**Background**

Contractors cut grass on road, rail and flood banks that are too steep for a ride-on machine. A supplier of municipal and hire machinery wants to add a radio-controlled tracked slope mower with a front flail head to its range. The operator stands clear of the bank. Hire customers load the machine themselves and service it with ordinary tools.

**Goals**

- Work on banks of up to 60 degrees, up, down and across.
- Mow a swath of at least 1.0 m, down to 40 mm, with a choice of cutting heights.
- Carry a front tool of 130 kg, and move it at least 150 mm to either side by remote control, to reach round posts.
- Lift the tool clear of a 100 mm kerb.
- Travel at 8 km/h or more between jobs.
- Mow dry grass without the operator stopping to clean the cooling system.
- A stop command, or a lost radio link, stops the tool and holds the machine on the bank.
- A roll down the bank shouldn't write the machine off.

**Constraints**

- Volume: 200 machines a year.
- Transport on a small trailer: at most 2,800 mm long, 1,450 mm wide and 1,200 mm high with the head on, and at most 1,200 kg.
- Diesel power, with 12 V electrics to match the rest of the fleet.
- Outdoor use in rain, mud, dust and cuttings, from -10 to 40 °C.
- Openings over moving parts to ISO 13857.
- Manufacturing cost: aim for 25,000 euros, with little money tied up in tooling.

# The design

**Wide on the bank, narrow on the trailer**

The bank sets the width. Across a slope of 60 degrees the machine tips once its centre of mass stands higher than the half width over the tracks divided by 1.73. Tracks fixed at 1,140 mm overall would allow 569 / 1.73 = 329 mm. With an engine, a cooler and two tanks on top I expect 330 to 400. Tracks fixed at 1,540 allow 769 / 1.73 = 444, but break the trailer's 1,450. So each track slides out 200 mm on its own hydraulic cylinder.

Each carriage hangs on two square tubes, 70 x 5, that run in 90 mm guides right across the frame. The guides are staggered fore and aft, so a left and a right tube can both use the full width. At full spread 368 mm of tube is still inside. With all the weight on the outer edge of one track, each tube takes 4.8 kN x 389 mm = 1.9 kN m, about 77 MPa. Steel on steel would rust and seize here, so four acetal strips line each guide, shimmed to suit the tube as delivered. The cylinder pulls with 13.7 kN. Even the machine's full downhill weight on the steepest bank is 8.3 kN.

**Getting up the bank**

I design for 980 kg: an 850 kg carrier and the 130 kg head. Climbing 60 degrees takes 980 x 9.81 x sin 60 = 8.3 kN. Two 315 cc orbital motors give 720 N m each on a sprocket of 172 mm radius, so 8.4 kN together, and 10.9 kN at their peak of 940 N m. A fast motor with a planetary gearbox would have more in hand, but it adds two gearboxes, and the cost aim decides for the plain motor. At 139 rpm it makes 9 km/h. Each motor has a spring-applied brake.

Backing up the bank pulls on both runs of the track, so an idler sees at least 8.3 kN. Its recoil spring is caged at 10.2 kN, so it stays still in normal work and gives way when a stone gets in.

The three-cylinder diesel makes 22.2 kW. It drives a tandem closed-loop pump for the tracks, with two gear pumps behind it for tool and cylinders. Engine and pumps sit low between the frame sides on four rubber mounts.

**A head that runs into things**

The tool has to shift sideways and lift, which a belt from the engine can't follow, so it is driven by oil. A 14 cc gear motor at 220 bar gives 49 N m at 3,000 rpm, about 15 kW before losses. Set in line with the rotor, motor and bearing support would stand out 207 mm beyond the end plate, just where the posts are. I put them above the shell and drive the rotor one to one by a banded V-belt. The belt guard stands out 64. Eighteen swinging hammers cover 1,104 mm, and their tips run at 47 m/s.

Two arms carry the lift frame. Head and frame need about 1.1 kN m about the pivots, and the 50 mm ram gives 2.9 rated. At 20 degrees the arms land on steel stops on the frame sides. With the ram unpinned they would otherwise go on to about 36, where the mast meets the hood. The tool plate slides 200 mm each way on two 45 mm rails, moved by a through-rod cylinder rated at 12 kN. On the steepest bank the head itself pulls with only 1.1 kN.

The head also swings 2.5 degrees each way on a king pin, to follow the ground. If the carrier's front rides up on one end of the head, half the weight at 600 mm gives 2.9 kN m. A check chain alone, on a lever of 242 mm, would pull with 12 kN and bend the mast it hangs on, so the noses of two 20 mm ribs reach through the tool plate and stop the swing. The chains only back them up.

The worst steady push is full traction on one corner of the head. A thrust pad 225 mm off the king pin acts as the fulcrum, so the pin is pulled with 10.9 x (600 / 225 - 1) = 18 kN. Between ribs 500 apart that puts about 160 MPa in the 20 mm tool plate, which is of S355, and about 240 with the head hung 200 mm off centre. A 15 mm plate would save about 6 kg, but off centre it would see about 430 MPa, above yield, and only the machine slewing round first would spare it. I estimate 480 MPa in the rails, so they are of quenched and tempered 42CrMo4 with a hardened, chromed skin. A post hit at speed is worse, and has to be worked out for plate and rails before release.

**Chaff, heat and the stop line**

Dry cuttings choke a cooler in minutes. The fan draws all its air in at the rear, through a 1.6 mm mesh and then the cooler. An actuator turns its blades over every few minutes and blows both clean. They go over by way of flat, as edge on they would pass about 5 mm from the fan guard. The guard's slots are 6 mm wide, for which 10 mm to the blades is enough. Slots of 8 would need all the 20 mm that is there at rest, and the engine rocks. The finer slots cost about 6% of the open area, and the slots of 4 that the rocking calls for will cost more, so the air flow has to be measured with those. The mesh comes off with thumb screws.

Stop button and radio receiver each break two channels, which hold two relays in series. Dropping either relay centres the pumps, lets the brakes fall in and cuts the fuel. The controller sits in a sealed box under the hood, behind a bright sheet that hides it from the exhaust manifold. The battery, lamps and valves are all 12 V.

A roll bar of 55 x 4 tube tops out at 1,040 mm, above the air pre-cleaner at 1,000. It is bolted to the frame sides and braced to the rear wall.

**Built 200 times a year**

At this volume the cost aim rules out castings and press tools of our own. Frame, carriages and head are laser-cut and folded steel, welded and powder-coated. Edges that a hand meets are broken first. Pins, hubs and rollers are turned. Where welding would spoil a fit, the seat is finished afterwards: the rotor's journals are ground and the rails' seats are bored in line. The hood is over a metre long, and an injection mould for it wouldn't pay back. It is vacuum-formed in ASA with a 4 mm wall and trimmed on a router, so its sides flare and its recesses open in the direction of draw. Only the hammers are forged, because they take the stones. Engine, pumps, motors, cylinders, tracks and bearings are bought, most of them in standard sizes.

The frame is fitted with liners, lift frame and power pack while it is open from above. Then come cooler, cowl and roll bar, and the complete track units slide in from the sides. Pressure hoses inside the frame are tightened before the tank shelf closes the top, and a hatch in the belly reaches their ends at valve block, gear pumps and lift ram later. The hoses hang in loops, so the engine can rock. The head hooks on and takes two M16 bolts.

**Against the brief**

- 60 degrees: not met on the tracks alone. Rated pull beats gravity by under 1%, and the machine may come out nearer 1,050 kg than 980, which would need the motors' peak. Grip and tipping need a tilt test and a real bank. Across it, a head 400 mm off centre downhill cuts the 444 allowed to about 413, so the centre of mass has to be worked out first. Up and down it the tracks alone are too short: a centre of mass at 330 mm needs 571 of track on either side, 1,142 in all, and there are 1,135. The winch's rope must pull high enough to prevent tipping. The engine maker has to confirm the slope sump at 60 degrees. With the tool at full power at most 7 kW is left for climbing, so it will mow steep banks slowly. Staying put at 60 degrees takes a grip of tan 60 = 1.73, and handbooks give tracks about 0.9 on firm earth, so it needs a winch roped to an anchor above, with a brake that holds all 10.2 kN of the 1,200 kg allowed. That also spares the motors, but its place, mass and cost have to be worked out. The model that follows still lacks this winch, and it can't be released without it.
- Swath: met, 1,104 mm. Cutting height: met, about 29 mm at the lowest of three settings.
- Tool of 130 kg: met. Side shift: met, 200 mm each way.
- Kerb: met, about 118 mm with the roller in its lowest hole and the head hung off centre and leaning.
- Speed: met, 9 km/h.
- Size: met without the winch, about 2,480 x 1,295 x 1,040 mm with the tracks in. Mass: also met without it, even at 1,055 kg, which leaves about 145 for the winch.
- Dry grass, loading and service by hire customers, stopping on the bank with the winch, and a roll: to be tested.
- ISO 13857: missed at the fan guard's slots, which need 10 mm to the blades and have about 20 at rest: with the mounts at their 4 mm stops the blade tips come 4 + 8 x 499 / 470 = 12 nearer. The slots must narrow to 4. The rest is to be tested.
- Diesel and 12 V: met. Rain, mud, dust and -10 to 40 °C: to be tested.
- Cost: not costed, so parts and tooling have yet to be priced. Cut and folded steel, the formed hood and the gearless track motors serve it.

One more point stays open. The 22 litre oil tank is small for 60 L/min, so the cooler has to do the work. Its heat balance at 40 °C must be worked out, and tank or cooler enlarged if it falls short.

design.py (build123d, millimetres) builds the pieces and their assembly, and ends with product, the parts list, where each made piece names the folder of its shop programs. Part 1 of 6:

FILE: design.py
"""Radio-controlled tracked slope mower with a front flail head. It drives toward -y; +x is its left side."""
import math
from functools import cache

from build123d import *


LEFT, RIGHT, BACK, FRONT, UP, DOWN = (1, 0, 0), (-1, 0, 0), (0, 1, 0), (0, -1, 0), (0, 0, 1), (0, 0, -1)
CLEAR_OF_ALL = 2600  # a move of this length takes any piece clear of the machine
ALOFT = (0, 0, CLEAR_OF_ALL)
SIDES = {"left": 1, "right": -1}
PITCH = {3: 0.5, 4: 0.7, 5: 0.8, 6: 1, 8: 1.25, 10: 1.5, 12: 1.75, 16: 2, 20: 2.5, 22: 1.5}
CLEAR = {3: 3.4, 4: 4.5, 5: 5.5, 6: 6.6, 8: 9, 10: 11, 12: 13, 16: 17, 20: 21}
CLINCH_HOLE, PANEL_HOLE = 8.75, 22.3  # for an M6 clinch nut, and for 22 mm switches to IEC 60947-5-1
WASHER_T, BOX_WALL = 6, 5  # cut washers; hollow sections, whose corner radius is two walls
EDGE_BREAK, EDGE_ROUND, BEND_RELIEF = 0.3, 0.5, 1  # on large pieces, cut edges that a hand meets are chamfered or brushed round
TRACK_KEY, PULLEY_KEY, KEYWAY, KEYSEAT = (12, 8, 70), (8, 7, 32), 3.3, 4  # DIN 6885 A
HEXAGON = {4: (7, 2.8, 3.2), 5: (8, 3.5, 4.7), 6: (10, 4, 5.2), 8: (13, 5.3, 6.8), 10: (16, 6.4, 8.4), 12: (18, 7.5, 10.8),
           16: (24, 10, 14.8), 20: (30, 12.5, 18)}  # across flats, height of a head, height of a nut
WELD_NUT, WASHER = {8: (14, 6.5), 10: (17, 8), 12: (19, 10), 16: (24, 13)}, {5: (5.3, 10, 1), 6: (6.4, 12, 1.6), 10: (10.5, 20, 2)}  # DIN 929, ISO 7089
SUNK_HEAD = {8: 17.92, 12: 26.88}  # ISO 10642

# ---- Frame
FRAME_X, FRAME_T, BELLY_T = 290, 6, 5  # outer half width
TUB_X = FRAME_X - FRAME_T
FRAME_FRONT, FRAME_REAR, FRAME_FLOOR, FRAME_TOP = -650, 450, 130, 425
DECK_REAR, DECK_T, DECK_GUSSET_X, TOW_END, TOW_T = 860, 4, 107, 938, 12  # rear deck, and the inner faces of its gussets
DECK_TOP = FRAME_TOP + DECK_T
GUIDE, GUIDE_Z, GUIDE_LENGTH, GUIDE_WALLS = 90, 185, 664, (DOWN, FRONT, BACK, UP)
GUIDE_Y = {1: (-350, 250), -1: (-240, 360)}  # staggered, so that each slider runs right across the frame
LINER_W, LINER_T, LINER_TAB, LINER_FORK = 70.4, 4, (60, 1.8), (64, 26)  # four strips in each seamless guide rest on each other by tabs
LINER_EAR, LINER_ROOM = 16, 4  # an ear at the guide's mouth fixes each strip, and its foot has room to grow in the engine's heat
KEEPER_T, KEEPER_WINDOW, KEEPER_BOLT, KEEPER_PLAY = 3, 74, 30, 0.6  # shuts the strips' ears and the shims in
KEEPER_X = GUIDE_LENGTH + LINER_EAR  # its inner face, from the guide's foot
SHIM_T = 0.7  # picked from 0.5 to 1.5 to suit the tubes as delivered, for 0.3 to 0.6 of play
SLIDER, SLIDER_LENGTH, SLIDER_LEAD = 70, 600, (2.5, 20)  # depth and angle of its lead-in
SPREAD_PORT, SPREAD_PORT_D, SPREAD_PITCH, STANDPIPE = 35, 44, 24, 42  # two standpipes bring the cylinder's ports out of the guide here, from its foot
BEARER_T, MOUNT_H, MOUNTS = 12, 50, [(x, y) for x in (195, -195) for y in (-140, 330)]  # the pairs share the weight of engine and pumps 55 to 45
BEARER_Z = GUIDE_Z + GUIDE / 2
GROMMET_HOLE, REAR_GROMMETS = 54, [(238, 383), (-238, 383), (-165, 325)]  # x, z
LEAD_HOLE, WALL_GROMMET, GUSSET_GROMMET = 36, (165, 335), (520, 378)  # for the battery's leads
SHELF_BOLTS = [(-413, 400), (-225, 400)]
BELLY_HATCH, BELLY_HATCH_Y, BELLY_HATCH_BOLTS = (440, 160), -535, (480, 130)  # under the hose ends of valve block, gear pumps and lift ram
BRACKET_Y, BRACKET_T, BRACKET_BOLTS = -350, 6, [(-305, 372), (-270, 372)]
CLIP_BOLTS, CLIP_RISE, CLIP_T = {1: [(240, 300)], -1: [(-270, 300), (-40, 300), (240, 300)]}, 26, 2  # P-clips inside the frame sides
HOSE_D, RETURN_D, PORT_PITCH = 21, 28, 28  # half-inch and three-quarter-inch hose; in a row of ports the thin hose lies between the thick ones
LEAD_D, LUG_GAP, TIE_H, FAN_OUT, COUPLER_FAN_OUT = 8.8, 1.6, 6, 130, 175  # battery lead, a cable lug under its nut, tie mount, bare ends of a hose bundle
TIE_HOLES, EARTH_BOLT = [(0, -11), (0, 11)], 71  # of a tie mount; the earth strap's bolt on an engine bearer, outward from the mounts

# ---- Track units, about the middle of the track
TRACK_CLOSED, SPREAD_STROKE, SPREAD = 470, 200, 70
TRACK_X, TRACK_Y = TRACK_CLOSED + SPREAD, 35  # fully taken up, the track stays clear of the lowered lift frame
ROD_SCREWS = {side: (front - TRACK_Y, GUIDE_Z) for side, (front, _) in GUIDE_Y.items()}  # hold the spread cylinders' rods
TRACK_W, TRACK_LINKS, TRACK_INSIDE, TRACK_OUTSIDE, LUG_H, HORN_H = 200, 44, 8, 16, 22, 20  # rubber track 200 x 72 x 44
SPROCKET_R, SPROCKET_TEETH, IDLER_R, WHEEL_T = 172, 15, 112, 20  # pitch radii
SPROCKET = (545, SPROCKET_R + TRACK_OUTSIDE + LUG_H)
IDLER = (-590, IDLER_R + TRACK_OUTSIDE + LUG_H)
CARRIAGE_IN, CARRIAGE_T, COVER_T, BULKHEAD_T = 50, 8, 4, 12
CARRIAGE_OUT = CARRIAGE_IN + CARRIAGE_T
COVER_LINE = [(-455, 238), (318, 316), (318, 200)]
SLIDE_LENGTH, SLIDE_H, SLIDE_FLOOR, SLIDE_SCREWS = 750, 26, 10, (-270, 0, 270)  # carries the track's upper run between its horns
ROLLER_D, ROLLER_HALF, IDLER_HALF, IDLER_HUB_D = 120, 46, 37.5, 80
ROLLERS = [(-360 + 215 * k, LUG_H + TRACK_OUTSIDE + TRACK_INSIDE + ROLLER_D / 2) for k in range(4)]
BEARING_BORE, BEARING_D, BEARING_W, BEARING_SEAT, CAP_W = 20, 47, 14, 18, 8  # 6204-2RS
FORK_IN = IDLER_HALF - BEARING_SEAT + BEARING_W + CAP_W
IDLER_TRAVEL, IDLER_SLOT = (-20, 25), 30  # take-up as the track stretches, and recoil
FORK_GUIDES = [IDLER, (IDLER[0] + 100, IDLER[1])]  # two a side, as the spring lies above the axle
MOTOR_RIB, MOTOR_RIB_T = 81, 10  # above and below the track motor
YOKE_Y, YOKE_T, SPRING_Y, SPRING_Z = -478, 20, -405, 198
TENSION_ROD = 580  # its nut has a full thread with the spring free, so it winds the spring up and lets it down
SPRING_D, SPRING_WIRE, SPRING_COILS, SPRING_FITTED, SPRING_FREE = 80, 16, 16, 365, 429  # 10.2 kN; backing up a bank of 60 degrees puts 9.3 on the idler
SPRING_SEAT_T = 8  # a seat at each end centres the spring on the rod, clear of the rollers
BULKHEAD_Y = SPRING_Y + SPRING_FITTED + SPRING_SEAT_T + BULKHEAD_T  # its rear face
TRACK_MOTOR_PILOT, TRACK_MOTOR_CIRCLE, TRACK_SHAFT, TRACK_MOTOR_PORT = 125, 160, 40, (206, 85, -55)
HUB_D, HUB_END, HUB_NOSE, SPROCKET_CIRCLE = 70, 30, 52, 104
TRACK_KEY_AT = (HUB_NOSE - HUB_END) / 2

# ---- Lift, side shift and swing
PIVOT, PIVOT_D, PIVOT_BOSS, ARM_T, BUSH_WALL, BUSH_FLANGE = (-520, 330), 30, 28, 20, 4, 4
PIVOT_PLAY, DOUBLER_T, ARM_HEEL, GREASE_HOLE, NIPPLE_THREAD = 0.6, 10, 42, 5, (6, 7)
ARM_X = FRAME_X + PIVOT_BOSS + BUSH_FLANGE + PIVOT_PLAY
RAM_FOOT, RAM_EYE, RAM_PIN, RAM_EYE_W, RAM_LUG_T, RAM_NIPPLE = (-430, 195), (-735, 215), 25, 30, 12, 26
RAM_LUG_X = (RAM_EYE_W + RAM_LUG_T) / 2 + 1
LIFT_RANGE = (-9, 20)
BEAM_Y, BEAM_D, BEAM_H, BEAM_WALL, BEAM_R, BEAM_HALF, CHEEK_T = -795, 50, 100, 8, 12, 476, 12
RAIL_Y, RAIL_Z, RAIL_D, SHIFT_Z, SHIFT = -855, (135, 315), 45, 225, 200  # full traction on a corner of the head puts 480 MPa in a rail
RIB_X, RIB_T, SHIFT_ROD, RAIL_PLAY, RAIL_LEAD = 250, 20, 25, 0.08, (0.45, 3)
RAIL_SEAT, RAIL_BUSH, RIB_HEEL, WIPER = 58, 36, 42, (53, 4)
ROD_PLATE_T, ROD_FLATS, ROD_DRAW = 8, 20.4, 2  # the shift rod's flats, and the gap at its shoulder that lets the nut draw it tight
ROD_END = BEAM_HALF + CHEEK_T + ROD_PLATE_T
TOOL_Y, TOOL_T, TOOL_BOTTOM, TOOL_TOP = -910, 20, 92, 358  # front face of the tool plate, whose rear stays 2 clear of the rail bushes
KING_Z, KING_D, KING_COLLAR, SWIVEL_HUB, SWIVEL_HUB_D, SWIVEL_T, SWIVEL_GREASE = 245, 50, 5, 64, 80, 12, 10  # the bolt in the king pin stays 5 clear of the head's shell
THRUST_X, THRUST_D, THRUST_H, THRUST_FLOOR = 225, 60, 36.8, 18  # pads that take a knock on one end of the head off the king pin
HUB_Y, SWIVEL_Y = TOOL_Y - KING_COLLAR - BUSH_FLANGE, TOOL_Y - THRUST_H - 0.2
SWING = 2.5
SWING_STOP_Z, SWING_STOP_H, SWING_STOP_PLAY = 190, 50, 0.5  # the ribs' noses reach through the tool plate and stop the swing before a chain is strained
SWING_STOP_Y = SWIVEL_Y - SWIVEL_T + 2  # their tips stay clear of the head's back plate
MAST_T, MAST_TOP, MAST_BOLTS = 12, 540, [(-55, 335), (55, 335)]
CHAIN_TOP, CHAIN_FOOT, CHAIN_WIRE, CHAIN_W, CHAIN_LINKS = (22, 518), (252, 372), 6, 24, 9
CHAIN_COLLAR, CHAIN_NECK, CHAIN_SPIGOT, CHAIN_WASHER_T = 9.3, 6.4, 16, 3  # the end links hang on the plain necks of welded pins
HITCH_X, HITCH_Z, HITCH_FOOT, HOOK_H, HOOK_T = 100, 358, 150, 12, 15  # the head stands in two hooks and is bolted from behind
HOOK_PLAY = 1.5  # before the head's back plate: two plates as rolled and the cut hook stray by 1.1 at worst, and the powder coats take 0.3
HITCH_PLACES = (-2 * HITCH_X, 0, 2 * HITCH_X)  # 400 of offset in all

# ---- Flail head, drawn level
HEAD_X, END_T, END_REAR, SHELL_T, HEAD_TOP = 600, 6, -935, 4, 390
SHELL_LINE = [(-1005, 150), (-1005, 293), (-1102, HEAD_TOP), (-1285, HEAD_TOP), (-1450, 255), (-1524, 255), (-1524, 225)]
LINER_BOLTS = [(x, v) for x in (-420, 420) for v in (-38, -158)]  # down the slope from its upper edge
BAR, BAR_D, BAR_WALL = (-1506, 276.2), 42.4, 2.6
FLAP_ROD, FLAP_ROD_D, FLAPS, FLAP_W, FLAP_T, FLAP_DROP = (-1497, 236), 14, 16, 71.5, 2.5, 161
FLAP_ROD_HOLE, FLAP_HANGERS = FLAP_ROD_D + 0.5, (-HEAD_X / 2, 0, HEAD_X / 2)
FLAP_ROD_THREAD, AXLE_THREAD, RAIL_THREAD = (8, 18), (12, 22), (16, 30)  # size and depth in the ends of bars
BACK_Y, BACK_T, WEB_Z, HEAD_RIBS = SWIVEL_Y - SWIVEL_T, 8, 176, [k * HITCH_X for k in (-3, -1, 1, 3)]  # a rib at each hook and bolt
SKID_Z, SKID_T, SKID_RAKE, SKID_BOLTS = 30, 5, 3, [(-1470, 145), (-1100, 80)]  # with the head let down on its roller, the soles lie level 5 above the ground
ROTOR, ROTOR_D, ROTOR_WALL, ROTOR_HALF = (-1172, 215), 114.3, 4.5, 542  # the hammers pass 13 clear of a flap that is swung right in
JOURNAL_D, PULLEY_BORE, FLANGE_W, FLANGE_T, FLANGE_BOLTS, FLANGE_H = 35, 30, 117, 15, 92, 44.4  # UCF207 flange bearings
ROTOR_FLOAT, ROTOR_SLOT, JOURNAL_STOCK, CENTRE_THREAD = 3, JOURNAL_D + 5, 0.35, (10, 12)  # the idle bearing finds its own place on the journal; DIN 332 D centres
SHOULDER, PULLEY_SEAT, IDLE_END = HEAD_X - FLANGE_H - ROTOR_HALF, 75, HEAD_X - ROTOR_HALF - 2  # from the end of the rotor tube
WRAP_D, WRAP_WALL, WRAP_LENGTH = 101.6, 2, 34  # anti-wrap rings over the bearings; a hammer that folds onto the rotor tube stays 6 above them
WRAP_KEYHOLE = (FLANGE_H - 5 - FLANGE_T - SHELL_T, 7)
GREASE_PORT, GREASE_PIPE, GREASE_PIPE_D = (46, 0, 27), 130, 10  # each bearing is greased from behind the shell
HAMMERS, HAMMER_PITCH, HAMMER_PIN_R, HAMMER_REACH, HAMMER_W, HAMMER_BOSS, LUG_T = 18, 60, 74, 76, 84, 36, 8
HAMMER_EYE, HAMMER_HEEL, HAMMER_EDGE = 12.5, (-4, 68), (16, HAMMER_REACH)
TRAIL, TRAIL_D, TRAIL_WALL, TRAIL_T = (-975, 69), 88.9, 3.2, 8  # rear roller and its brackets
TRAIL_HOLES = [(TRAIL[0], 140 + 25 * k) for k in range(5)]  # three cutting heights, 25 apart
TRAIL_BOLTS = TRAIL_HOLES[:3:2]
TRAIL_HALF = HEAD_X - TRAIL_T - CAP_W - BEARING_W + BEARING_SEAT
TRAIL_FLOAT, SPACER_D, SPACER_WALL = 2, 26, 2.5  # the end bolts clamp the inner rings on a spacer, and the seats leave the outer rings this room
BELT_ANGLE, BELT_CENTRES, BELT_SLOT, PULLEY_D, PULLEY_W, PULLEY_X = 55, 260, 28, 125, 40, ROTOR_HALF + PULLEY_SEAT  # banded belt 3 x XPZ 912
GUARD_HALF, GUARD_FOOT, GUARD_END, GUARD_DEPTH, GUARD_T, GUARD_POSTS = 80, 79, 85, 64, 2, (100, 150)
SUPPORT_LENGTH, SUPPORT_BOLTS, SUPPORT_PILOT = 95, 96, 80
MOTOR_BOLTS, MOTOR_PILOT, MOTOR_LENGTH = (71.5, 96), 36.5, 112  # European group 2 flange
MOTOR_PORTS, ELBOW_RISE, ELBOW_REACH = [(-52, -19), (-52, 19)], 24, 130

# ---- Power pack, about the crank on the face of the flywheel housing
ENGINE = (0, -105, 380)
HOUSING_D, HOUSING_PILOT, HOUSING_CIRCLE, ADAPTER_T = 356, 314.3, 333.4, 12  # SAE 5
SPIGOT_D, SPIGOT_H, ADAPTER_VENTS = HOUSING_PILOT - 0.06, 4, 250  # centres the pumps on the crank
PUMP_PILOT, PUMP_BOLTS, PUMP_LENGTH = 101.6, 146, 283  # SAE B
PUMP_SEAT = PUMP_PILOT + 0.04
GEAR_PILOT, GEAR_BOLTS = 82.55, 106.4  # SAE A
COUPLING_CIRCLE = 200  # SAE 6.5 flywheel
PUMP_SPLINE, COUPLING_TEETH = (22, 18.6, 13), (68, 62, 24)  # over the tips, over the roots, teeth: SAE B 13T 16/32
GEAR_PUMP = (0, ENGINE[1] - ADAPTER_T - PUMP_LENGTH, ENGINE[2])
FAN_Z, FAN_BELT_Y, FAN_PULLEY_R, ALTERNATOR, ALTERNATOR_R = 245, 525, 55, (-165, 140), 30
FAN_STAY, FAN_SOCKET = (88, 556, 240), (70, 24, -52)  # the post that holds the fan's pitch actuator, and the actuator's socket
SHROUD_D, SHROUD_LENGTH, FAN_GUARD_T, FAN_GUARD_EARS = 362, 82, 1.5, (0, 150, 210, 305)
FAN_GUARD_EYE = 96  # with room for the fan's hub to rock with the engine
STARTER_STUD, ENGINE_EARTH, ENGINE_SOCKET, PUMP_SOCKET = (216, 190, 116), (150, 305, 20), (178, 330, 282), (-68, -150, 92)
LOOM_RAIL, FUSE_BAR, FUSE_STUD = (234, 260), 2, (-34, 0, 14)
CHARGE_PORTS, CHARGE_PITCH, CASE_PORT = (-210, -18), 24, (-243, 30)  # y and z on the right side of the travel pump
WATER_PORTS, WATER_Y, WATER_D = [(178, 352), (178, 112)], 530, 30
INTAKE_LINE = [(135, 370, 375), (135, 420, 375), (75, 495, 432), (75, 545, 432)]
AIR_FILTER, AIR_FILTER_BOLTS, STACK_X = (0, 505, 812), [(-40, 335), (40, 335)], -108
COOLER_Y, COOLER_BOLTS = 650, [(x, y) for x in (-238, 238) for y in (20, 80)]
COOLANT_HOSE = COOLER_Y - 20 - WATER_Y - ENGINE[1]
VALVE_BLOCK, VALVE_BOLTS = (-TUB_X, -530, 390), [(-600, 395), (-450, 395), (-450, 305)]
FERRULE = {HOSE_D: 50, 17: 40}  # the stiff length of a hose end, by the hose's diameter
PUMP_OUTLETS = {"Tool": ((-62, -35, 90), LEFT), "Service": ((-62, -150, -14), DOWN)}  # from the gear pump's flange
VALVE_INLETS = {"Tool": ((94, -80, -82), LEFT), "Service": ((20, -78, -116), (20, 6, -21))}  # from the middle of the valve block's back
PRESSURE_D = {"Tool": HOSE_D, "Service": 17}
STRAP_W, STRAP_T = 30, 2
BATTERY_SIZE, TRAY_T, MAT_T = (207, 175, 190), 3, 3  # case L1; it slides out backward from a box under the rear deck
BATTERY = (0, FRAME_REAR + BATTERY_SIZE[1] / 2, 160)
HATCH_X, HATCH_Y, HATCH_FLANGE = DECK_GUSSET_X - TRAY_T - 0.2, FRAME_REAR + BATTERY_SIZE[1] + MAT_T, 34
HATCH_BOLTS = [(HATCH_Y + 21, z) for z in (185, 265)]
BATTERY_POLES = [(-76, 55), (76, 55)]
ISOLATOR, ISOLATOR_H, ISOLATOR_STUDS = (40, 290), 34, (16, -16)  # in the left frame side
SHELF_Z, SHELF_T, SHELF_FRONT, SHELF_REAR = 518, 4, -582, -134
SHELF_X, SHELF_LEGS, SHELF_RIB = 266, (-433, -205), 48  # a frame of ribs stands round its deck, and one runs between the tanks
TANK, TANK_WALL, TANK_X, TANK_Y, TANK_DRAFT = (252, 376, 248), 4, 130, -358, 1.5  # 21 litres of diesel
FILLER, FILLER_D, STRAP_X, STRAP_FOOT, TANK_STOP = (30, -110), 50, 70, 18, 30
TANK_STRAP = (*TANK[1:], STRAP_FOOT)  # span, height, foot
SWIRL_POT = 60  # in the middle of the fuel tank: the return line keeps it full, and the engine draws from its foot
OIL_TANK, OIL_T, OIL_FLOOR, OIL_FOOT, OIL_BAFFLE = (248, 372, 248), 2, 6, 16, 20  # 22 litres, welded; the baffle parts the returns from the suction
RING_D, RING_BORE, RING_T, RING_BOLTS, PORT_FLANGE, BUNG_D, BUNG_H, BUNG_HOLE = 110, 70, 10, 90, 8, 32, 14, 23  # its tapped flange rings and weld sockets
SUCTION, DRAIN, RETURN_FILTER, OIL_FILLER, SIGHT_GLASS = (0, -57), (-38, 58), (-60, 123), (-20, -7), (58, 205)  # from the middle of its foot
DRAIN_VALVE = (58, 30)  # in the outer wall, where its mouth stands out beyond the frame
SUCTION_D, SUCTION_WALL, SUCTION_BEND, PUMP_INLET = 32, 5, 65, (53, -512, 412)  # 60 L/min flow at 1.2 m/s
CONTROLLER, CASE, CASE_WALL, LID_T, GASKET_T = (0, -64, 581), (232, 142, 38), 4, 3, 2  # sealed
BOARD, BOARD_T, BOARD_DROP = (220, 130), 1.6, 25  # it hangs from the lid, on spacers as high as the headers' flanges
BOARD_Z = CASE[2] - BOARD_DROP - BOARD_T
SCREEN_Y, SCREEN_H = 83, 85  # a bright sheet hides the controller from the exhaust manifold and the cylinder head
BOARD_HOLES = [(x, y) for x in (-55, 55) for y in (-59, 0, 59)]
SOCKETS = {"J1": (82, -48, 6), "J2": (82, -16, 12), "J3": (82, 16, 12), "J4": (82, 48, 12),
           "J5": (-82, 32, 12), "J6": (-82, 0, 8), "J7": (-82, -32, 2)}  # x, y, ways: Deutsch DT headers that stand through the lid
SOCKET_PITCH, SOCKET_RISE, PIN_HOLE = (4.45, 9.1), 14, 1.8
SOCKET_TOP = CASE[2] + GASKET_T + LID_T + SOCKET_RISE
PINS = {ref: nets.split() for ref, nets in {
    "J1": "BATT BATT BATT GND GND GND",
    "J2": "IGN GND CANH CANL STOP_A1 STOP_A2 STOP_B1 STOP_B2 LAMPS GND BEACONS GND",
    "J3": "GND START GLOW RUN THROTTLE OIL WATER CHARGE GND IGN FAN GND",
    "J4": "KEY IGN GND CANH CANL IGN STOP_A1 IGN STOP_B1",
    "J5": "GND TOOL FLOAT UNLOAD RAISE LOWER WIDEN NARROW SHIFT_L SHIFT_R SPARE_A SPARE_B",
    "J6": "GND BRAKE LEFT_FWD LEFT_REV RIGHT_FWD RIGHT_REV LEFT_RET RIGHT_RET",
    "J7": "FUEL GND"}.items()}
LID_SCREWS = [*((x, y) for x in (-96, -32, 32, 96) for y in (-74, 74)), (-119, 0), (119, 0)]
CASE_BOLTS = [(x, y) for x in (-133, 133) for y in (-48, 48)]
MULTI_COUPLER, MULTI_PORTS = (-462, BRACKET_Y, 490), [(25, 26), (25, -26), (-27, -26)]
QUICK_COUPLERS = [(x, z) for x in (420, 476) for z in (483, 415)]

# ---- Roll bar and rear cowl
ROLL_D, ROLL_WALL, ROLL_BEND, ROLL_Y, ROLL_X, ROLL_TOP = 55, 4, 175, 422.5, 355, 1040
ROLL_KNEE, ROLL_FOOT, ROLL_FOOT_T, ROLL_BOLTS = (ROLL_X, ROLL_Y, 560), (331, 170, 345), 6, [(-20, 62), (20, 62)]
ROLL_FOOT_TOE = 32  # from the tube's middle toward the track
BRACE_T, BRACE_BOLTS = 10, [(x, z) for x in (218, 262) for z in (246, 330)]  # from the roll bar to the rear wall
FLANK_T, FLANK_BOLTS = 3, [(y, 408) for y in (25, 165, 400)]  # guards beside the engine
COWL_FRONT, COWL_T, COWL_FALL, COWL_ROOF, COWL_SHOULDER = 408, 2, 4, 180, 175
COWL_BOLTS = [(520, 455), (810, 455)]
STACK_HOLE = 80  # under the pre-cleaner, with room for the intake stack to rock with the engine
SILENCER, SILENCER_D, SILENCER_LENGTH, SHIELD_R = (72, 108, 56), 90, 300, 57  # along and down the cowl's shoulder, and off it
SILENCER_INLET, SILENCER_STUB, SILENCER_FEET, SHIELD_T = (0, -20), 42, (40, 260), 1
EXHAUST_BOLTS, EXHAUST_FLANGE_T = [(-36, 0), (36, 0)], 8
EXHAUST_D, EXHAUST_WALL, EXHAUST_BEND, EXHAUST_PORT = 38, 2, 76, (-165, 250, 660)
EXHAUST_CUFF, LAGGING = 24, 10
STOP_BUTTON, KEY_PANEL = (110, 825), (-50, 825)
BAFFLE_Y, LOOM_HOLE, LOOM_GROMMET = COOLER_Y + 104, 42, (252, 670)  # the baffle closes the cowl round the cooler
CHAFF_Z, CHAFF_OPENING, CHAFF_SCREWS = 595, (470, 280), [(x, z) for x in (-247, 247) for z in (485, 705)]
MESH_APERTURE, MESH_WIRE = 1.6, 0.4
SERVICE_OPENING, SERVICE_SCREWS = (130, 146), [(-76, 0), (76, 0)]  # over the coolant cap, and before the air filter's cap

# ---- Hood
HOOD_WALL, SCREEN_T = 4, 1
HOOD_DRAFT = 1.3  # the sides flare a little
HOOD_REAR, HOOD_BOTTOM, HOOD_DECK, HOOD_BASE = 385, 438, 916, 190  # trimmed edges, flat rear deck, foot of the untrimmed form
HOOD_ROWS = [  # y, half width, height of the shoulder, half width of the roof, height and radius of the crown
    (-800, 267, 726, 214, 768, 1500), (-500, 291, 748, 230, 840, 1500), (-200, 315, 770, 238, 890, 1700),
    (100, 339, 792, 243, 919, 2200), (400, 363, 814, 245, 935, 3000), (700, 387, 836, 246, 940, 3600)]
ROOF_BLEND, SHOULDER_BLEND, RIM_BLEND, FLOOR_BLEND = 50, 30, 9, 8
NOSE_Y, NOSE_R, NOSE_BLEND = -752, 440, 26  # tip of the nose, its radius in plan, blend to roof and sides
NOSE_LINE = [(-654, 170, 0), (NOSE_Y, 530, 24), (-738, 682, 70), (-676, 790, 110), (-480, 905, 0)]  # y, z, blend
CHANNEL_ROWS = [  # y, z of the floor, half width, slope
    (-774, 622, 12, 56), (-694, 742, 32, 48), (-575, 814, 54, 22), (-400, 846, 70, 11),
    (-180, 878, 83, 8), (20, 904, 92, 7), (220, 930, 100, 7)]
SKIRT_LINE = [(-800, HOOD_BOTTOM), (-205, HOOD_BOTTOM, 80), (170, 610, 120), (HOOD_REAR, 775, 20), (HOOD_REAR, 1000), (-800, 1000)]
LAMP_AT, LAMP_TURN, LAMP_RISE, LAMP_RIVETS = (172, -652, 730), 24, 5, [(-32, -11), (32, -11)]
LAMP_POCKET = [(-90, -16, 9), (86, -14, 9), (86, 12, 9), (-84, 12, 9)]
LAMP_MOUTH = [(-146, -20, 14), (106, -18, 14), (106, 150, 14), (-110, 150, 30)]  # the brow runs out without undercut
EYE_AT, EYE_TURN, EYE_LEAN = (191, -684, 628), 26, 5
EYE = [(-62, -58, 5), (30, -30, 50), (54, -4, 40), (64, 60, 5), (-34, 44, 36)]
EYE_RIVETS = [(-64, -69), (52, -25), (72, 50), (38, 64), (-34, 46)]
EYE_POCKET = [(-84, -86, 10), (44, -44, 50), (74, -10, 40), (88, 86, 10), (-46, 62, 30)]
EYE_MOUTH = [(-140, -130, 20), (70, -80, 70), (110, -20, 60), (125, 160, 20), (-90, 125, 60)]
SIDE_VENT_AT, SIDE_VENT = (70, 700), [(-140, -62, 8), (60, -36, 8), (140, 62, 8), (-50, 38, 8)]
SIDE_RIVETS = [(-156, -73), (66, -46), (156, 73), (-56, 48)]
SCOOP_DEPTH = 3  # the side vent lies in a scoop that runs out through shoulder and skirt
SCOOP = [(-168, -81, 10), (330, -22, 10), (330, 170, 10), (-295, 170, 10)]  # its front edge leans with the draw of the form
SKIRT_RIVETS, STAY_RIVET = [(-662, -244), (-540, -230), (-610, -192), (-662, -200)], (-27, 0)  # from the side vent, and from a gas spring's ball
INLET = [(-19, 697, 7), (19, 697, 7), (28, 736, 5), (-28, 736, 5)]
BEACON, RECEIVER, RECEIVER_STUDS = (188, 262), (45, 262), (-48, 48)
RECEIVER_HOLE, LAMP_STEM, BEACON_STEM = 44, 7, 13  # the receiver's plug passes this hole; the lamps' stems are their M8 and M12 sockets
HINGE, HINGE_X, HINGE_HOLES, HOOD_OPEN = (397, HOOD_DECK + 8), 140, [(-16, 32), (16, 32)], 55
KNOB = (-235, 465)
STAY_FOOT, STAY_RISE, STAY_DROP, STAY_SCREWS = (475, 695), 18, 110, (-16, 16)  # gas springs: ball on the cowl, its height, pad below the side vent


# ======== Outlines, features and frames that many pieces share


def sin(degrees):
    return math.sin(math.radians(degrees))


def cos(degrees):
    return math.cos(math.radians(degrees))


def ring(diameter, count, start=0, about=(0, 0)):
    """Points on a bolt circle."""
    return [(about[0] + diameter / 2 * cos(start + 360 * k / count), about[1] + diameter / 2 * sin(start + 360 * k / count)) for k in range(count)]


def square(wide, high=None):
    """The four points of a rectangular bolt pattern."""
    return [(u * wide / 2, v * (high or wide) / 2) for u in (-1, 1) for v in (-1, 1)]


def along(point, way, x=None):
    """The place at a point whose z looks along a way."""
    return Plane(point, x or (BACK if abs(Vector(way).X) > 0.999 else LEFT), way).location


def outline(corners):
    """A face through corners (u, v) or (u, v, radius)."""
    points, ends, edges = [Vector(c[0], c[1]) for c in corners], [], []
    for k, (p, c) in enumerate(zip(points, corners)):
        ends.append(blend(points[k - 1], p, points[(k + 1) % len(points)], c[2]) if len(c) > 2 and c[2] else (p, None, p))
    for before, (start, middle, end) in zip(ends[-1:] + ends, ends):
        if (start - before[2]).length > 1e-6:
            edges.append(Edge.make_line(before[2], start))
        if middle is not None:
            edges.append(Edge.make_three_point_arc(start, middle, end))
    face = Face(Wire(edges))
    return face if face.normal_at().Z > 0 else -face


def blend(before, corner, after, radius):
    """Start, middle and end of the arc that rounds a corner."""
    a, b = (before - corner).normalized(), (after - corner).normalized()
    half = a.get_angle(b) / 2
    leg = radius * cos(half) / sin(half)
    return corner + a * leg, corner + (a + b).normalized() * (radius / sin(half) - radius), corner + b * leg


def inset(corners, by):
    """The corners of an outline whose sides are moved inward."""
    points, moved = [Vector(c[0], c[1]) for c in corners], []
    hand = math.copysign(1, sum(a.cross(b).Z for a, b in zip(points, points[1:] + points[:1])))
    for k, (p, c) in enumerate(zip(points, corners)):
        a, b = (p - points[k - 1]).normalized(), (points[(k + 1) % len(points)] - p).normalized()
        q = p + Vector(-a.Y - b.Y, a.X + b.X) * (hand * by / (1 + a.dot(b)))
        radius = c[2] if len(c) > 2 else 0
        moved.append((q.X, q.Y, radius and radius - by * hand * math.copysign(1, a.cross(b).Z)))
    return moved


def folded(line, thickness):
    """The section of a folded sheet that lies to the left of a line. Its inner bend radius is 1.25 thicknesses."""
    points, near, far, inner = [Vector(p) for p in line], [], [], 1.25 * thickness
    for k, p in enumerate(points):
        a = (p - points[k - 1] if k else points[1] - p).normalized()
        b = (points[k + 1] - p).normalized() if k + 1 < len(points) else a
        q, turn = p + Vector(-a.Y - b.Y, a.X + b.X) * (thickness / (1 + a.dot(b))), round(a.cross(b).Z, 6)
        near.append((p.X, p.Y, turn and inner + thickness * (turn > 0)))
        far.append((q.X, q.Y, turn and inner + thickness * (turn < 0)))
    return outline(near + far[::-1])


def bent_line(points, radius):
    """The centre line of a tube that is bent at each inner point."""
    points, edges = [Vector(p) for p in points], []
    last = points[0]
    for corner in zip(points, points[1:], points[2:]):
        start, middle, end = blend(*corner, radius)
        edges += [Edge.make_line(last, start), Edge.make_three_point_arc(start, middle, end)]
        last = end
    return Wire([*edges, Edge.make_line(last, points[-1])])


def hull(wheels):
    """The face inside a belt round wheels (centre, radius), taken anticlockwise."""
    wheels, runs, edges = [(Vector(at), r) for at, r in wheels], [], []
    for (a, ra), (b, rb) in zip(wheels, wheels[1:] + wheels[:1]):
        out = (b - a).normalized().rotate(Axis.Z, -math.degrees(math.acos((ra - rb) / (b - a).length)))
        runs.append((a + out * ra, b + out * rb))
    for (start, end), (onward, _) in zip(runs, runs[1:] + runs[:1]):
        edges += [Edge.make_line(start, end), Edge.make_tangent_arc(end, end - start, onward)]
    return Face(Wire(edges))


def loop(a, radius_a, b, radius_b):
    return hull([(a, radius_a), (b, radius_b)])


def holes(diameter, points):
    """Round holes in the open sketch."""
    with Locations(*points):
        Circle(diameter / 2, mode=Mode.SUBTRACT)


def windows(wide, high, radius, points):
    """Openings with round corners in the open sketch."""
    with Locations(*points):
        RectangleRounded(wide, high, radius, mode=Mode.SUBTRACT)


def block(x, y, z, radius=0, mode=Mode.ADD):
    """A block between pairs of coordinates on the open part, its edges rounded."""
    solid = Solid.make_box(x[1] - x[0], y[1] - y[0], z[1] - z[0], Plane((x[0], y[0], z[0])))
    add(solid.fillet(radius, solid.edges()) if radius else solid, mode=mode)


def boss(point, way, length, diameter, mode=Mode.ADD):
    """A round boss on the open part."""
    add(Solid.make_cylinder(diameter / 2, length, Plane(along(point, way))), mode=mode)


def bore(point, way, depth, diameter):
    boss(point, way, depth, diameter, Mode.SUBTRACT)


def hex_boss(point, way, length, flats, mode=Mode.ADD):
    extrude(along(point, way) * outline(ring(flats / cos(30), 6)), length, way, mode=mode)


def tapped(d, depth, face=0, way=-1):
    """Profile of a blind tapped hole in the end of a turned piece, from the drill's point to the mouth."""
    core, drilled = (d - PITCH[d]) / 2, depth + 3 * PITCH[d]
    return [(r, face + way * z) for r, z in ((0, drilled + 0.6 * core), (core, drilled), (core, depth), (d / 2, depth), (d / 2, 0))]


def both_ends(half):
    """A profile that is the same on both sides of z = 0."""
    return [*half, *((r, -z, *radius) for r, z, *radius in reversed(half))]


def turned(profile):
    """A piece turned about z from its profile (radius, z)."""
    with BuildPart() as piece:
        with BuildSketch(Plane.XZ):
            add(outline(profile))
        revolve(axis=Axis.Z)
    return piece.part


def tube(diameter, wall, length):
    with BuildPart() as piece:
        with BuildSketch():
            Circle(diameter / 2)
            Circle(diameter / 2 - wall, mode=Mode.SUBTRACT)
        extrude(amount=length)
    return piece.part


def box_tube(wide, high, wall, radius, length):
    """A hollow section along x."""
    with BuildPart() as piece:
        with BuildSketch(Plane.YZ):
            RectangleRounded(wide, high, radius)
            RectangleRounded(wide - 2 * wall, high - 2 * wall, radius - wall, mode=Mode.SUBTRACT)
        extrude(amount=length)
    return piece.part


def bent_tube(points, radius, diameter, wall):
    path = bent_line(points, radius)
    with BuildPart() as piece:
        with BuildSketch(Plane(path @ 0, z_dir=path % 0)):
            Circle(diameter / 2)
            Circle(diameter / 2 - wall, mode=Mode.SUBTRACT)
        sweep(path=path)
    return piece.part


def brushed(blank, thickness):
    """A sheet with its cut edges rounded on both sides. Holes for screws and clinch nuts stay square."""
    with BuildPart() as piece:
        add(blank)
        normals = {}
        for face in piece.faces():
            for edge in face.edges():
                normals.setdefault(edge, []).append(face.normal_at(edge @ 0.5))
        sharp = ShapeList(edge for edge, pair in normals.items() if pair[0].dot(pair[-1]) < 0.5)
        corners = sharp.filter_by(GeomType.LINE).filter_by(lambda edge: abs(edge.length - thickness) < 0.1)
        screw_holes = sharp.filter_by(lambda edge: edge.is_closed and any(abs(edge.length / math.pi - d) < 0.1 for d in (CLINCH_HOLE, *CLEAR.values())))
        fillet(sharp - corners - screw_holes, EDGE_ROUND)
    return piece.part


def nose_plane(at, turn, lean=0, rise=0, side=1):
    """A plane on the hood's nose that looks outward, on the left (1) or right (-1)."""
    return Plane(Pos(side * at[0], at[1], at[2]) * Rot(Z=side * turn) * Rot(X=90 - lean) * Rot(Z=side * rise))


def hood_half_width(y, z):
    (y0, half0, shoulder0, *_), (y1, half1, shoulder1, *_) = HOOD_ROWS[:2]
    share = (y - y0) / (y1 - y0)
    return half0 + share * (half1 - half0) + (shoulder0 + share * (shoulder1 - shoulder0) - z) * sin(HOOD_DRAFT)


def flank_plane(side):
    """The outer face of the hood at a side vent. On both sides its x runs backward and its z to the left."""
    y, z = SIDE_VENT_AT
    a, b, c = (Vector(side * hood_half_width(v, w), v, w) for v, w in ((y, z), (y + 100, z), (y, z + 100)))
    return Plane(a, b - a, (b - a).cross(c - a))


def scoop_plane(side):
    return flank_plane(side).offset(-side * SCOOP_DEPTH)


def roll_foot_place(side):
    """On the frame side beside the end of the roll bar: x to the left, y on along the tube."""
    way = Vector(0, *ROLL_FOOT[1:]) - Vector(0, *ROLL_KNEE[1:])
    return Plane((side * FRAME_X, *ROLL_FOOT[1:]), LEFT, Vector(LEFT).cross(way)).location


def hinge_place(side, fixed=False):
    """A hood hinge on its pin. The fixed leaf is turned round, and falls with the cowl."""
    place = Pos(side * HINGE_X, *HINGE)
    return place * Rot(X=-COWL_FALL) * Rot(Z=180) if fixed else place


def spot(place, *point):
    """Where a point of a placed piece lies."""
    return (place * Pos(*point)).position


def ram_length(lift):
    """From eye to eye of the lift ram."""
    return (Vector(PIVOT) + (Vector(RAM_EYE) - Vector(PIVOT)).rotate(Axis.Z, -lift) - Vector(RAM_FOOT)).length


def stay_pad(side):
    """Inside the hood's flank, where a gas spring's ball stands as far out as the one on the cowl."""
    flank = flank_plane(side).location * along((0, -STAY_DROP, -side * HOOD_WALL), (0, 0, -side))
    return flank * Pos((side * (FRAME_X + STAY_RISE) - spot(flank, 0, 0, STAY_RISE).X) / flank_plane(side).x_dir.X, 0)


def stay_length(opened):
    """From ball to ball of a gas spring."""
    _, *eye = spot(stay_pad(1), 0, 0, STAY_RISE)
    return (Vector(HINGE) + (Vector(*eye) - Vector(HINGE)).rotate(Axis.Z, -opened) - Vector(STAY_FOOT)).length


def grease_way(point, way, depth):
    """A tapped hole for a grease nipple on the open part, drilled through to the bush."""
    size, tapped_depth = NIPPLE_THREAD
    bore(point, way, depth, GREASE_HOLE)
    bore(point, way, tapped_depth, size)


def chain_span(side):
    """From a chain's pin on the mast to its pin on the swivel plate."""
    return spot(HEAD, side * CHAIN_FOOT[0], 0, CHAIN_FOOT[1]) - Vector(side * CHAIN_TOP[0], 0, CHAIN_TOP[1])


RAM_TRAVEL = [ram_length(lift) - ram_length(0) for lift in LIFT_RANGE]
STAY_STROKE = stay_length(HOOD_OPEN) - stay_length(0)
ARM_TOP = [(PIVOT[0] + ARM_HEEL, PIVOT[1] + 58), (BEAM_Y + BEAM_D / 2, SHIFT_Z + 38)]  # the upper edge of a lift arm
LIFT_STOP_PLACE = Pos(0, *PIVOT) * Rot(X=-LIFT_RANGE[1]) * Pos(0, -PIVOT[0], -PIVOT[1]) * Plane(
    Vector(0, *ARM_TOP[0]) * 0.45 + Vector(0, *ARM_TOP[1]) * 0.55, LEFT, Vector(LEFT).cross(Vector(0, *ARM_TOP[0]) - Vector(0, *ARM_TOP[1]))).location  # on that edge with the lift right up
HEAD = Pos(0, 0, KING_Z) * Rot(Y=SWING) * Pos(0, 0, -KING_Z)
SLIDE_PLACE = Plane((Vector(0, *COVER_LINE[0]) + Vector(0, *COVER_LINE[1])) / 2, LEFT,
                    Vector(LEFT).cross(Vector(0, *COVER_LINE[1]) - Vector(0, *COVER_LINE[0]))).offset(COVER_T).location
BELLY_HATCH_PLACE = Pos(0, BELLY_HATCH_Y, FRAME_FLOOR)
SKID = Pos(0, TRAIL[0], SKID_Z) * Rot(X=-SKID_RAKE) * Pos(0, -TRAIL[0], -SKID_Z)
BELT = Pos(*ROTOR) * Rot(Z=BELT_ANGLE)  # in the side view: from the rotor toward the motor
ON_BELT = Plane.YZ.location * BELT
MOTOR = tuple(spot(BELT, BELT_CENTRES, 0))[:2]
SLOPE = Plane((0, *SHELL_LINE[3]), LEFT, Vector(LEFT).cross(Vector(0, *SHELL_LINE[3]) - Vector(0, *SHELL_LINE[4])))
COWL = Pos(0, *HINGE) * Rot(X=-COWL_FALL) * Pos(0, COWL_FRONT - HINGE[0], HOOD_DECK - HINGE[1])
COWL_SLOPE = Vector(COWL_ROOF - FRAME_X, 0, -COWL_SHOULDER).normalized()
SILENCER_PLACE = COWL * Plane((-COWL_ROOF, 0, 0), COWL_SLOPE, BACK).location * Pos(SILENCER[1], SILENCER[2], SILENCER[0])
SERVICE_PLACES = [COWL * Pos(0, COOLER_Y + 22 - COWL_FRONT),
                  COWL * Plane((COWL_ROOF, 0, 0), BACK, (-COWL_SLOPE.Z, 0, -COWL_SLOPE.X)).location * Pos(AIR_FILTER[1] + 7 - COWL_FRONT, -113)]
EXHAUST_KNEE, EXHAUST_END = Vector(*EXHAUST_PORT[:2], 760), spot(SILENCER_PLACE, *SILENCER_INLET, 0)
EXHAUST_WAY = (EXHAUST_END - EXHAUST_KNEE).normalized()
EXHAUST_LINE = [EXHAUST_PORT, EXHAUST_KNEE, EXHAUST_KNEE + EXHAUST_WAY * 105]
EXHAUST_JOINT = along(EXHAUST_END - EXHAUST_WAY * SILENCER_STUB, EXHAUST_WAY, EXHAUST_WAY.cross(COWL_SLOPE))  # the mouth of the silencer's stub
OIL_PLACE = Pos(-TANK_X, TANK_Y, SHELF_Z)
OIL_RINGS = {"Suction strainer": along((*SUCTION, OIL_FLOOR), DOWN), "Return filter": Pos(*RETURN_FILTER, OIL_TANK[2] + OIL_T), "Oil filler": Pos(*OIL_FILLER, OIL_TANK[2] + OIL_T)}
OIL_SOCKETS = {"Drain fitting": along((*DRAIN, OIL_FLOOR), DOWN),
               **{piece: along((-OIL_TANK[0] / 2, *at), RIGHT) for piece, at in (("Sight glass", SIGHT_GLASS), ("Drain valve", DRAIN_VALVE))}}
OIL_SCREWS = square(140, OIL_TANK[1] + 2 * OIL_FOOT)
TANK_OUTLET = spot(OIL_PLACE * OIL_RINGS["Suction strainer"], 0, 0, RING_T + PORT_FLANGE + 6)
SUCTION_LINE = [TANK_OUTLET, (TANK_OUTLET.X, TANK_OUTLET.Y, 277), (160, -335, 277), (160, *PUMP_INLET[1:]), PUMP_INLET]
FUSE_PLACE = along(Vector(ENGINE) + Vector(STARTER_STUD), LEFT)
MINUS_POLE, PLUS_POLE = (Vector(BATTERY) + Vector(*pole, BATTERY_SIZE[2] + 6) for pole in BATTERY_POLES)
MAIN_FUSE_PLACE = along(PLUS_POLE, UP, (1, 1, 0))
ROLL_HALF = [ROLL_FOOT, ROLL_KNEE, (ROLL_X, ROLL_Y, ROLL_TOP - ROLL_D / 2)]
ROLL_LINE = [*ROLL_HALF, *((-x, y, z) for x, y, z in reversed(ROLL_HALF))]
STUDS = {  # M8 terminals: face, way out, cable lugs on it
    "minus": (MINUS_POLE, UP, 1), "pole": (spot(MAIN_FUSE_PLACE, 0, 0, FUSE_BAR), UP, 0), "plus": (spot(MAIN_FUSE_PLACE, *FUSE_STUD), UP, 1),
    **{name: ((TUB_X - ISOLATOR_H, ISOLATOR[0] + y, ISOLATOR[1]), RIGHT, 1) for name, y in zip(("switch in", "switch out"), ISOLATOR_STUDS)},
    "starter": (spot(FUSE_PLACE, 0, 0, FUSE_BAR), LEFT, 1), "fused": (spot(FUSE_PLACE, *FUSE_STUD), LEFT, 1), "earth": (Vector(ENGINE) + Vector(ENGINE_EARTH), LEFT, 3)}
FRAME_EARTH = Vector(MOUNTS[0][0] + EARTH_BOLT, (MOUNTS[0][1] + MOUNTS[1][1]) / 2, BEARER_Z + BEARER_T)
HOOD_TIES = {  # tie mounts: the bundle runs along their x
    "hinge": along((-50, 350, HOOD_DECK - HOOD_WALL), DOWN), "deck": along((-70, 280, HOOD_DECK - HOOD_WALL), DOWN),
    **{f"{hand} deck": along((side * 130, 200, HOOD_DECK - HOOD_WALL), DOWN) for hand, side in SIDES.items()},
    **{f"{hand} {name}": plane(side).location * along((u, v, -side * HOOD_WALL), (0, 0, -side)) for hand, side in SIDES.items()
       for name, plane, u, v in (("flank", scoop_plane, -190, 45), ("side", flank_plane, -400, 30), ("cheek", flank_plane, -610, 15))}}
COWL_TIES = {"roof": COWL * along((85, 28, -COWL_T), DOWN), **{name: along((FRAME_X - COWL_T, y, z), RIGHT) for name, y, z in (("front", 490, 620), ("rear", 660, 670))},
             **{name: along((x, DECK_REAR - COWL_T, 762), FRONT) for name, x in (("stop", 160), ("key", 30))}}
SHELF_TIES = {name: along((x, y, SHELF_Z - SHELF_T), DOWN, BACK) for name, x, y in (("front", -215, -400), ("rear", -228, -146), ("pump", -170, -146))}

RAIL_TIES = {name: along(Vector(ENGINE) + Vector(at), LEFT) for name, at in (
    ("panel", (*LOOM_RAIL, 225)), ("engine", (*LOOM_RAIL, ENGINE_SOCKET[2])), ("hood", (*LOOM_RAIL, 340)), ("fan", (185, 435, 195)))}
STRAP_SCREWS = [(STRAP_X, TANK_Y + end * (TANK[1] / 2 + STRAP_FOOT)) for end in (-1, 1)]
TANK_SCREWS = [tuple(spot(OIL_PLACE, *p))[:2] for p in OIL_SCREWS]
TANK_TIE = along((-32, -205, SHELF_Z + OIL_TANK[2] + OIL_T), UP, BACK)
SENDER = Vector(TANK_X, TANK_Y, SHELF_Z + TANK[2])
FAN_GUARD_SCREWS = [ring(SHROUD_D + 16, 1, turn)[0] for turn in FAN_GUARD_EARS]


# ======== Frame


def frame_side(side):
    with BuildPart() as plate:
        with BuildSketch(Plane.YZ):
            add(outline([(FRAME_FRONT - 8, FRAME_FLOOR - 8, 20), (FRAME_REAR + 8, FRAME_FLOOR - 8, 20), (FRAME_REAR + 8, 200, 10),
                         (FRAME_REAR, 214, 10), (FRAME_REAR, FRAME_TOP, 5), (FRAME_FRONT - 8, FRAME_TOP, 10)]))
            windows(GUIDE + 0.4, GUIDE + 0.4, 2 * BOX_WALL, [(y, GUIDE_Z) for y in GUIDE_Y[side]])
            holes(CLEAR[16], [(GUIDE_Y[-side][0], GUIDE_Z)])
            holes(40.2, [PIVOT])
            holes(CLEAR[8], SHELF_BOLTS + FLANK_BOLTS)
            holes(CLEAR[10], BRACKET_BOLTS)
            holes(6, CLIP_BOLTS[side])
            holes(CLEAR[12], [tuple(spot(roll_foot_place(side), 0, v, u))[1:] for u, v in ROLL_BOLTS])
            holes(*((PANEL_HOLE, [ISOLATOR]) if side > 0 else (CLEAR[10], VALVE_BOLTS)))
        extrude(amount=FRAME_T / 2, both=True)
    return plate.part


def make_left_frame_side():
    return frame_side(1)


def make_right_frame_side():
    return frame_side(-1)


def belly_blank():
    with BuildPart() as belly:
        with BuildSketch(Plane.YZ):
            add(folded([(FRAME_FRONT, FRAME_TOP), (FRAME_FRONT, FRAME_FLOOR), (FRAME_REAR, FRAME_FLOOR), (FRAME_REAR, FRAME_TOP)], BELLY_T))
        extrude(amount=TUB_X, both=True)
        with BuildSketch(Plane.XZ.offset(-FRAME_FRONT)):
            with Locations((0, 240)):
                RectangleRounded(106, 150, 12)  # the lift ram works, and comes out, through this
        extrude(amount=-BELLY_T, mode=Mode.SUBTRACT)
        for x, z in REAR_GROMMETS:
            bore((x, FRAME_REAR, z), FRONT, BELLY_T, GROMMET_HOLE)
        bore((WALL_GROMMET[0], FRAME_REAR, WALL_GROMMET[1]), FRONT, BELLY_T, LEAD_HOLE)
        for x, z in BRACE_BOLTS:
            for side in (1, -1):
                bore((side * x, FRAME_REAR, z), FRONT, BELLY_T, CLEAR[12])
        with BuildSketch(Plane(BELLY_HATCH_PLACE)):
            RectangleRounded(*BELLY_HATCH, 40)
            with Locations(*square(*BELLY_HATCH_BOLTS)):
                Circle(CLEAR[8] / 2)
        extrude(amount=BELLY_T, mode=Mode.SUBTRACT)
        drains = [((0, 110), 60), *((p, 20) for p in square(480, 300))]  # the large one lies under the sump plug
        for (x, y), diameter in drains:
            bore((x, y, FRAME_FLOOR), UP, BELLY_T, diameter)
    return belly.part


def make_belly():
    with BuildPart() as belly:
        add(belly_blank())
        fillet(belly.edges().filter_by(Axis.X).group_by(Axis.Z)[-1], EDGE_ROUND)  # the tops of its walls; the other brushed edges are drawn square
    return belly.part


def make_belly_hatch():
    with BuildPart() as hatch:
        with BuildSketch():
            RectangleRounded(BELLY_HATCH_BOLTS[0] + 30, BELLY_HATCH[1] + 24, 12)
            holes(CLEAR[8], square(*BELLY_HATCH_BOLTS))
        extrude(amount=-DECK_T)
    return hatch.part


def make_guide():
    with BuildPart() as guide:
        add(box_tube(GUIDE, GUIDE, BOX_WALL, 2 * BOX_WALL, GUIDE_LENGTH))
        bore((SPREAD_PORT, 0, 0), UP, GUIDE, SPREAD_PORT_D)
        for way in (FRONT, BACK):
            bore((KEEPER_X - KEEPER_BOLT, 0, 0), way, GUIDE, CLEAR[10])
    return guide.part


def guide_strip(wide, thickness, foot=0, tabs=()):
    """From the guide's foot, where it is forked round the standpipes, to the keeper."""
    with BuildPart() as strip:
        with BuildSketch():
            with Locations((foot, 0)):
                Rectangle(KEEPER_X - KEEPER_PLAY - foot, wide, align=(Align.MIN, Align.CENTER))
            windows(2 * LINER_FORK[0], LINER_FORK[1], 10, [(foot, 0)])
            for x, edge in tabs:
                with Locations((x, edge * wide / 2)):
                    Rectangle(LINER_TAB[0], 2 * LINER_TAB[1])
        extrude(amount=-thickness)
    return strip.part


def make_guide_liner():
    with BuildPart() as liner:
        add(guide_strip(LINER_W, LINER_T, LINER_ROOM, [(KEEPER_X * (k + 0.5) / 8, (-1) ** k) for k in range(8)]))
        with BuildSketch():
            with Locations((GUIDE_LENGTH, -GUIDE / 2)):
                Rectangle(LINER_EAR - KEEPER_PLAY, (GUIDE - LINER_W) / 2, align=(Align.MIN, Align.MIN))
        extrude(amount=-LINER_T)
    return liner.part


def make_liner_shim():
    return guide_strip(LINER_W - 1, SHIM_T)


def make_liner_keeper():
    """A cap over the strips' ends, which lie at x = 0. Its ears are bolted to the guide's weld nuts."""
    half, ear = GUIDE / 2 + WELD_NUT[10][1], -KEEPER_BOLT - 16
    with BuildPart() as keeper:
        with BuildSketch():
            add(folded([(ear, half), (0, half), (0, -half), (ear, -half)], KEEPER_T))
        extrude(amount=GUIDE / 2 + 2, both=True)
        with BuildSketch(Plane.YZ):
            RectangleRounded(KEEPER_WINDOW, KEEPER_WINDOW, 2 * BOX_WALL)
        extrude(amount=KEEPER_T, mode=Mode.SUBTRACT)
        for way in (FRONT, BACK):
            bore((-KEEPER_BOLT, 0, 0), way, GUIDE, CLEAR[10])
    return keeper.part


def make_engine_bearer():
    (x, front), (_, rear) = MOUNTS[:2]
    with BuildPart() as bearer:
        with BuildSketch():
            half = (rear - front) / 2
            add(outline(both_ends([(TUB_X - x, half + 75), (-30, half + 75, 20), (-38, half - 45, 20), (TUB_X - x - 36, half - 105, 40)])))
            holes(10, [(0, half), (0, -half)])
            holes(8, [(EARTH_BOLT, 0)])  # the face round it is masked from the paint
        extrude(amount=BEARER_T)
    return bearer.part


def make_pivot_boss():
    return turned([(8, -FRAME_T), (19.5, -FRAME_T), (20, 0.5 - FRAME_T), (20, 0), (32, 0), (32, PIVOT_BOSS - 1), (31, PIVOT_BOSS),
                   (PIVOT_D / 2 + 0.5, PIVOT_BOSS), (PIVOT_D / 2, PIVOT_BOSS - 0.5), (PIVOT_D / 2, PIVOT_BOSS - 12), (8, PIVOT_BOSS - 12)])


def make_pivot_doubler():
    with BuildPart() as doubler:
        with BuildSketch(Plane.YZ):
            with Locations((-12, 0)):
                RectangleRounded(134, 124, 28)
            holes(64.4, [(0, 0)])
        extrude(amount=DOUBLER_T / 2, both=True)
    return doubler.part


def make_lift_stop():
    """Sawn from flat bar. The raised lift arm lands flat on its underside."""
    with BuildPart() as stop:
        block((0, 50), (-15, 15), (0, 40))
    return stop.part


def rear_deck_blank():
    half = FRAME_X - COWL_T
    with BuildPart() as deck:
        with BuildSketch(Plane.XZ.offset(BELLY_T - FRAME_REAR)):
            add(folded([(-half, FRAME_TOP + 46), (-half, FRAME_TOP), (half, FRAME_TOP), (half, FRAME_TOP + 46)], DECK_T))
        extrude(amount=FRAME_REAR - DECK_REAR)
        with BuildSketch(Plane.YZ):
            with Locations(*COWL_BOLTS):
                Circle(CLEAR[8] / 2)
        extrude(amount=FRAME_X, both=True, mode=Mode.SUBTRACT)
        for x, y in COOLER_BOLTS:
            bore((x, COOLER_Y + y, FRAME_TOP), UP, DECK_T, CLEAR[8])
        bore((REAR_GROMMETS[2][0], COOLER_Y + 50, FRAME_TOP), UP, DECK_T, 50)
    return deck.part


def make_rear_deck():
    return brushed(rear_deck_blank(), DECK_T)


def deck_gusset_blank():
    with BuildPart() as gusset:
        with BuildSketch(Plane.YZ):
            add(outline([(0, 0), (0, -200), (40, -200, 10), (400, -35, 10), (400, 0)]))
            holes(LEAD_HOLE, [(GUSSET_GROMMET[0] - FRAME_REAR, GUSSET_GROMMET[1] - FRAME_TOP)])
        extrude(amount=BELLY_T / 2, both=True)
    return gusset.part


def make_deck_gusset():
    return brushed(deck_gusset_blank(), BELLY_T)


def make_tow_eye():
    half = DECK_GUSSET_X
    with BuildPart() as eye:
        with BuildSketch():
            add(outline([(-half, -160), (half, -160), (half, -90, 10), (40, 0, 30), (-40, 0, 30), (-half, -90, 10)]))
            holes(40, [(0, -42)])
        extrude(amount=-TOW_T)
    return eye.part


def coupler_bracket(side, shape, openings, bolt_holes=()):
    """An angle on the frame side whose front leg carries hose couplers above the track."""
    with BuildPart() as bracket:
        with BuildSketch(Plane.XY.offset(350)):
            add(folded([(FRAME_X, BRACKET_Y + 100), (FRAME_X, BRACKET_Y), (540, BRACKET_Y)], BRACKET_T))
        extrude(amount=220)
        with BuildSketch(Plane.XZ):
            add(outline([(FRAME_X, 350), *shape, (FRAME_X, 418)]))
            for diameter, points in (openings, *bolt_holes):
                holes(diameter, points)
        extrude(amount=400, mode=Mode.INTERSECT)
        for y, z in BRACKET_BOLTS:
            bore((FRAME_X, y, z), LEFT, BRACKET_T, CLEAR[10])
        if side < 0:
            mirror(about=Plane.YZ, mode=Mode.REPLACE)
    return bracket.part


def make_left_coupler_bracket():
    return coupler_bracket(1, [(440, 350, 20), (505, 390, 20), (505, 512, 20), (392, 512, 20), (335, 418, 10)], (20.5, QUICK_COUPLERS))


def make_right_coupler_bracket():
    x, _, z = MULTI_COUPLER
    return coupler_bracket(-1, [(460, 350, 20), (516, 410, 20), (516, 552, 10), (408, 552, 10), (408, 418, 8)], (76, [(-x, z)]),
                           [(CLEAR[8], [(u - x, z + v) for u, v in square(84, 100)])])


def make_roll_bar():
    return bent_tube(ROLL_LINE, ROLL_BEND, ROLL_D, ROLL_WALL)


def make_roll_bar_foot():
    way = (Vector(ROLL_FOOT) - Vector(ROLL_KNEE)).normalized()
    slant, middle = -way.X / math.hypot(way.Y, way.Z), ROLL_FOOT[0] - FRAME_X
    with BuildPart() as foot:
        with BuildSketch():
            add(folded([(0, 84), (0, -middle * slant), (middle + ROLL_FOOT_TOE, ROLL_FOOT_TOE * slant)], ROLL_FOOT_T))
        extrude(amount=40, both=True)
        for u, v in ROLL_BOLTS:
            bore((0, v, u), LEFT, ROLL_FOOT_T, CLEAR[12])
    return foot.part


def roll_bar_brace_blank():
    with BuildPart() as brace:
        with BuildSketch(Plane.XZ):
            add(outline([(198, 226, 12), (300, 226, 30), (356, 320, 80), (356, 450, 200), (374, 640, 200), (374, 720, 10), (336, 720, 10),
                         (326, 640, 100), (298, 560, 100), (298, 350, 20), (198, 350, 12)]))
            holes(CLEAR[12], BRACE_BOLTS)
        extrude(amount=BRACE_T / 2, both=True)
    return brace.part


def make_roll_bar_brace():
    return brushed(roll_bar_brace_blank(), BRACE_T)


def make_flank_guard():
    """Keeps hands from the fan belt and the exhaust, and lets the cooling air out."""
    with BuildPart() as guard:
        with BuildSketch(Plane.YZ):
            rear = FRAME_REAR - BELLY_T - 2
            add(outline([(0, 392, 10), (rear, 392, 10), (rear, 728, 10), (330, 728, 40), (0, 560, 20)]))
            holes(CLEAR[8], FLANK_BOLTS)
            windows(8, 90, 3.9, [*((50 + 24 * k, 500) for k in range(15)), *((242 + 24 * k, 612) for k in range(7))])
        extrude(amount=FLANK_T / 2, both=True)
    return guard.part


# ======== Track units


def carriage_plate(tail, features):
    """A side plate of a track carriage, with the slots in which the idler's fork slides."""
    with BuildPart() as plate:
        with BuildSketch(Plane.YZ):
            add(outline([(-640, 120, 20), (-440, 78, 60), *tail, (-470, 243, 40), (-640, 180, 20)]))
            holes(CLEAR[12], ROLLERS)
            with Locations(*((y + sum(IDLER_TRAVEL) / 2, z) for y, z in FORK_GUIDES)):
                SlotCenterToCenter(IDLER_TRAVEL[1] - IDLER_TRAVEL[0], IDLER_SLOT, mode=Mode.SUBTRACT)
            features()
        extrude(amount=CARRIAGE_T / 2, both=True)
    return plate.part
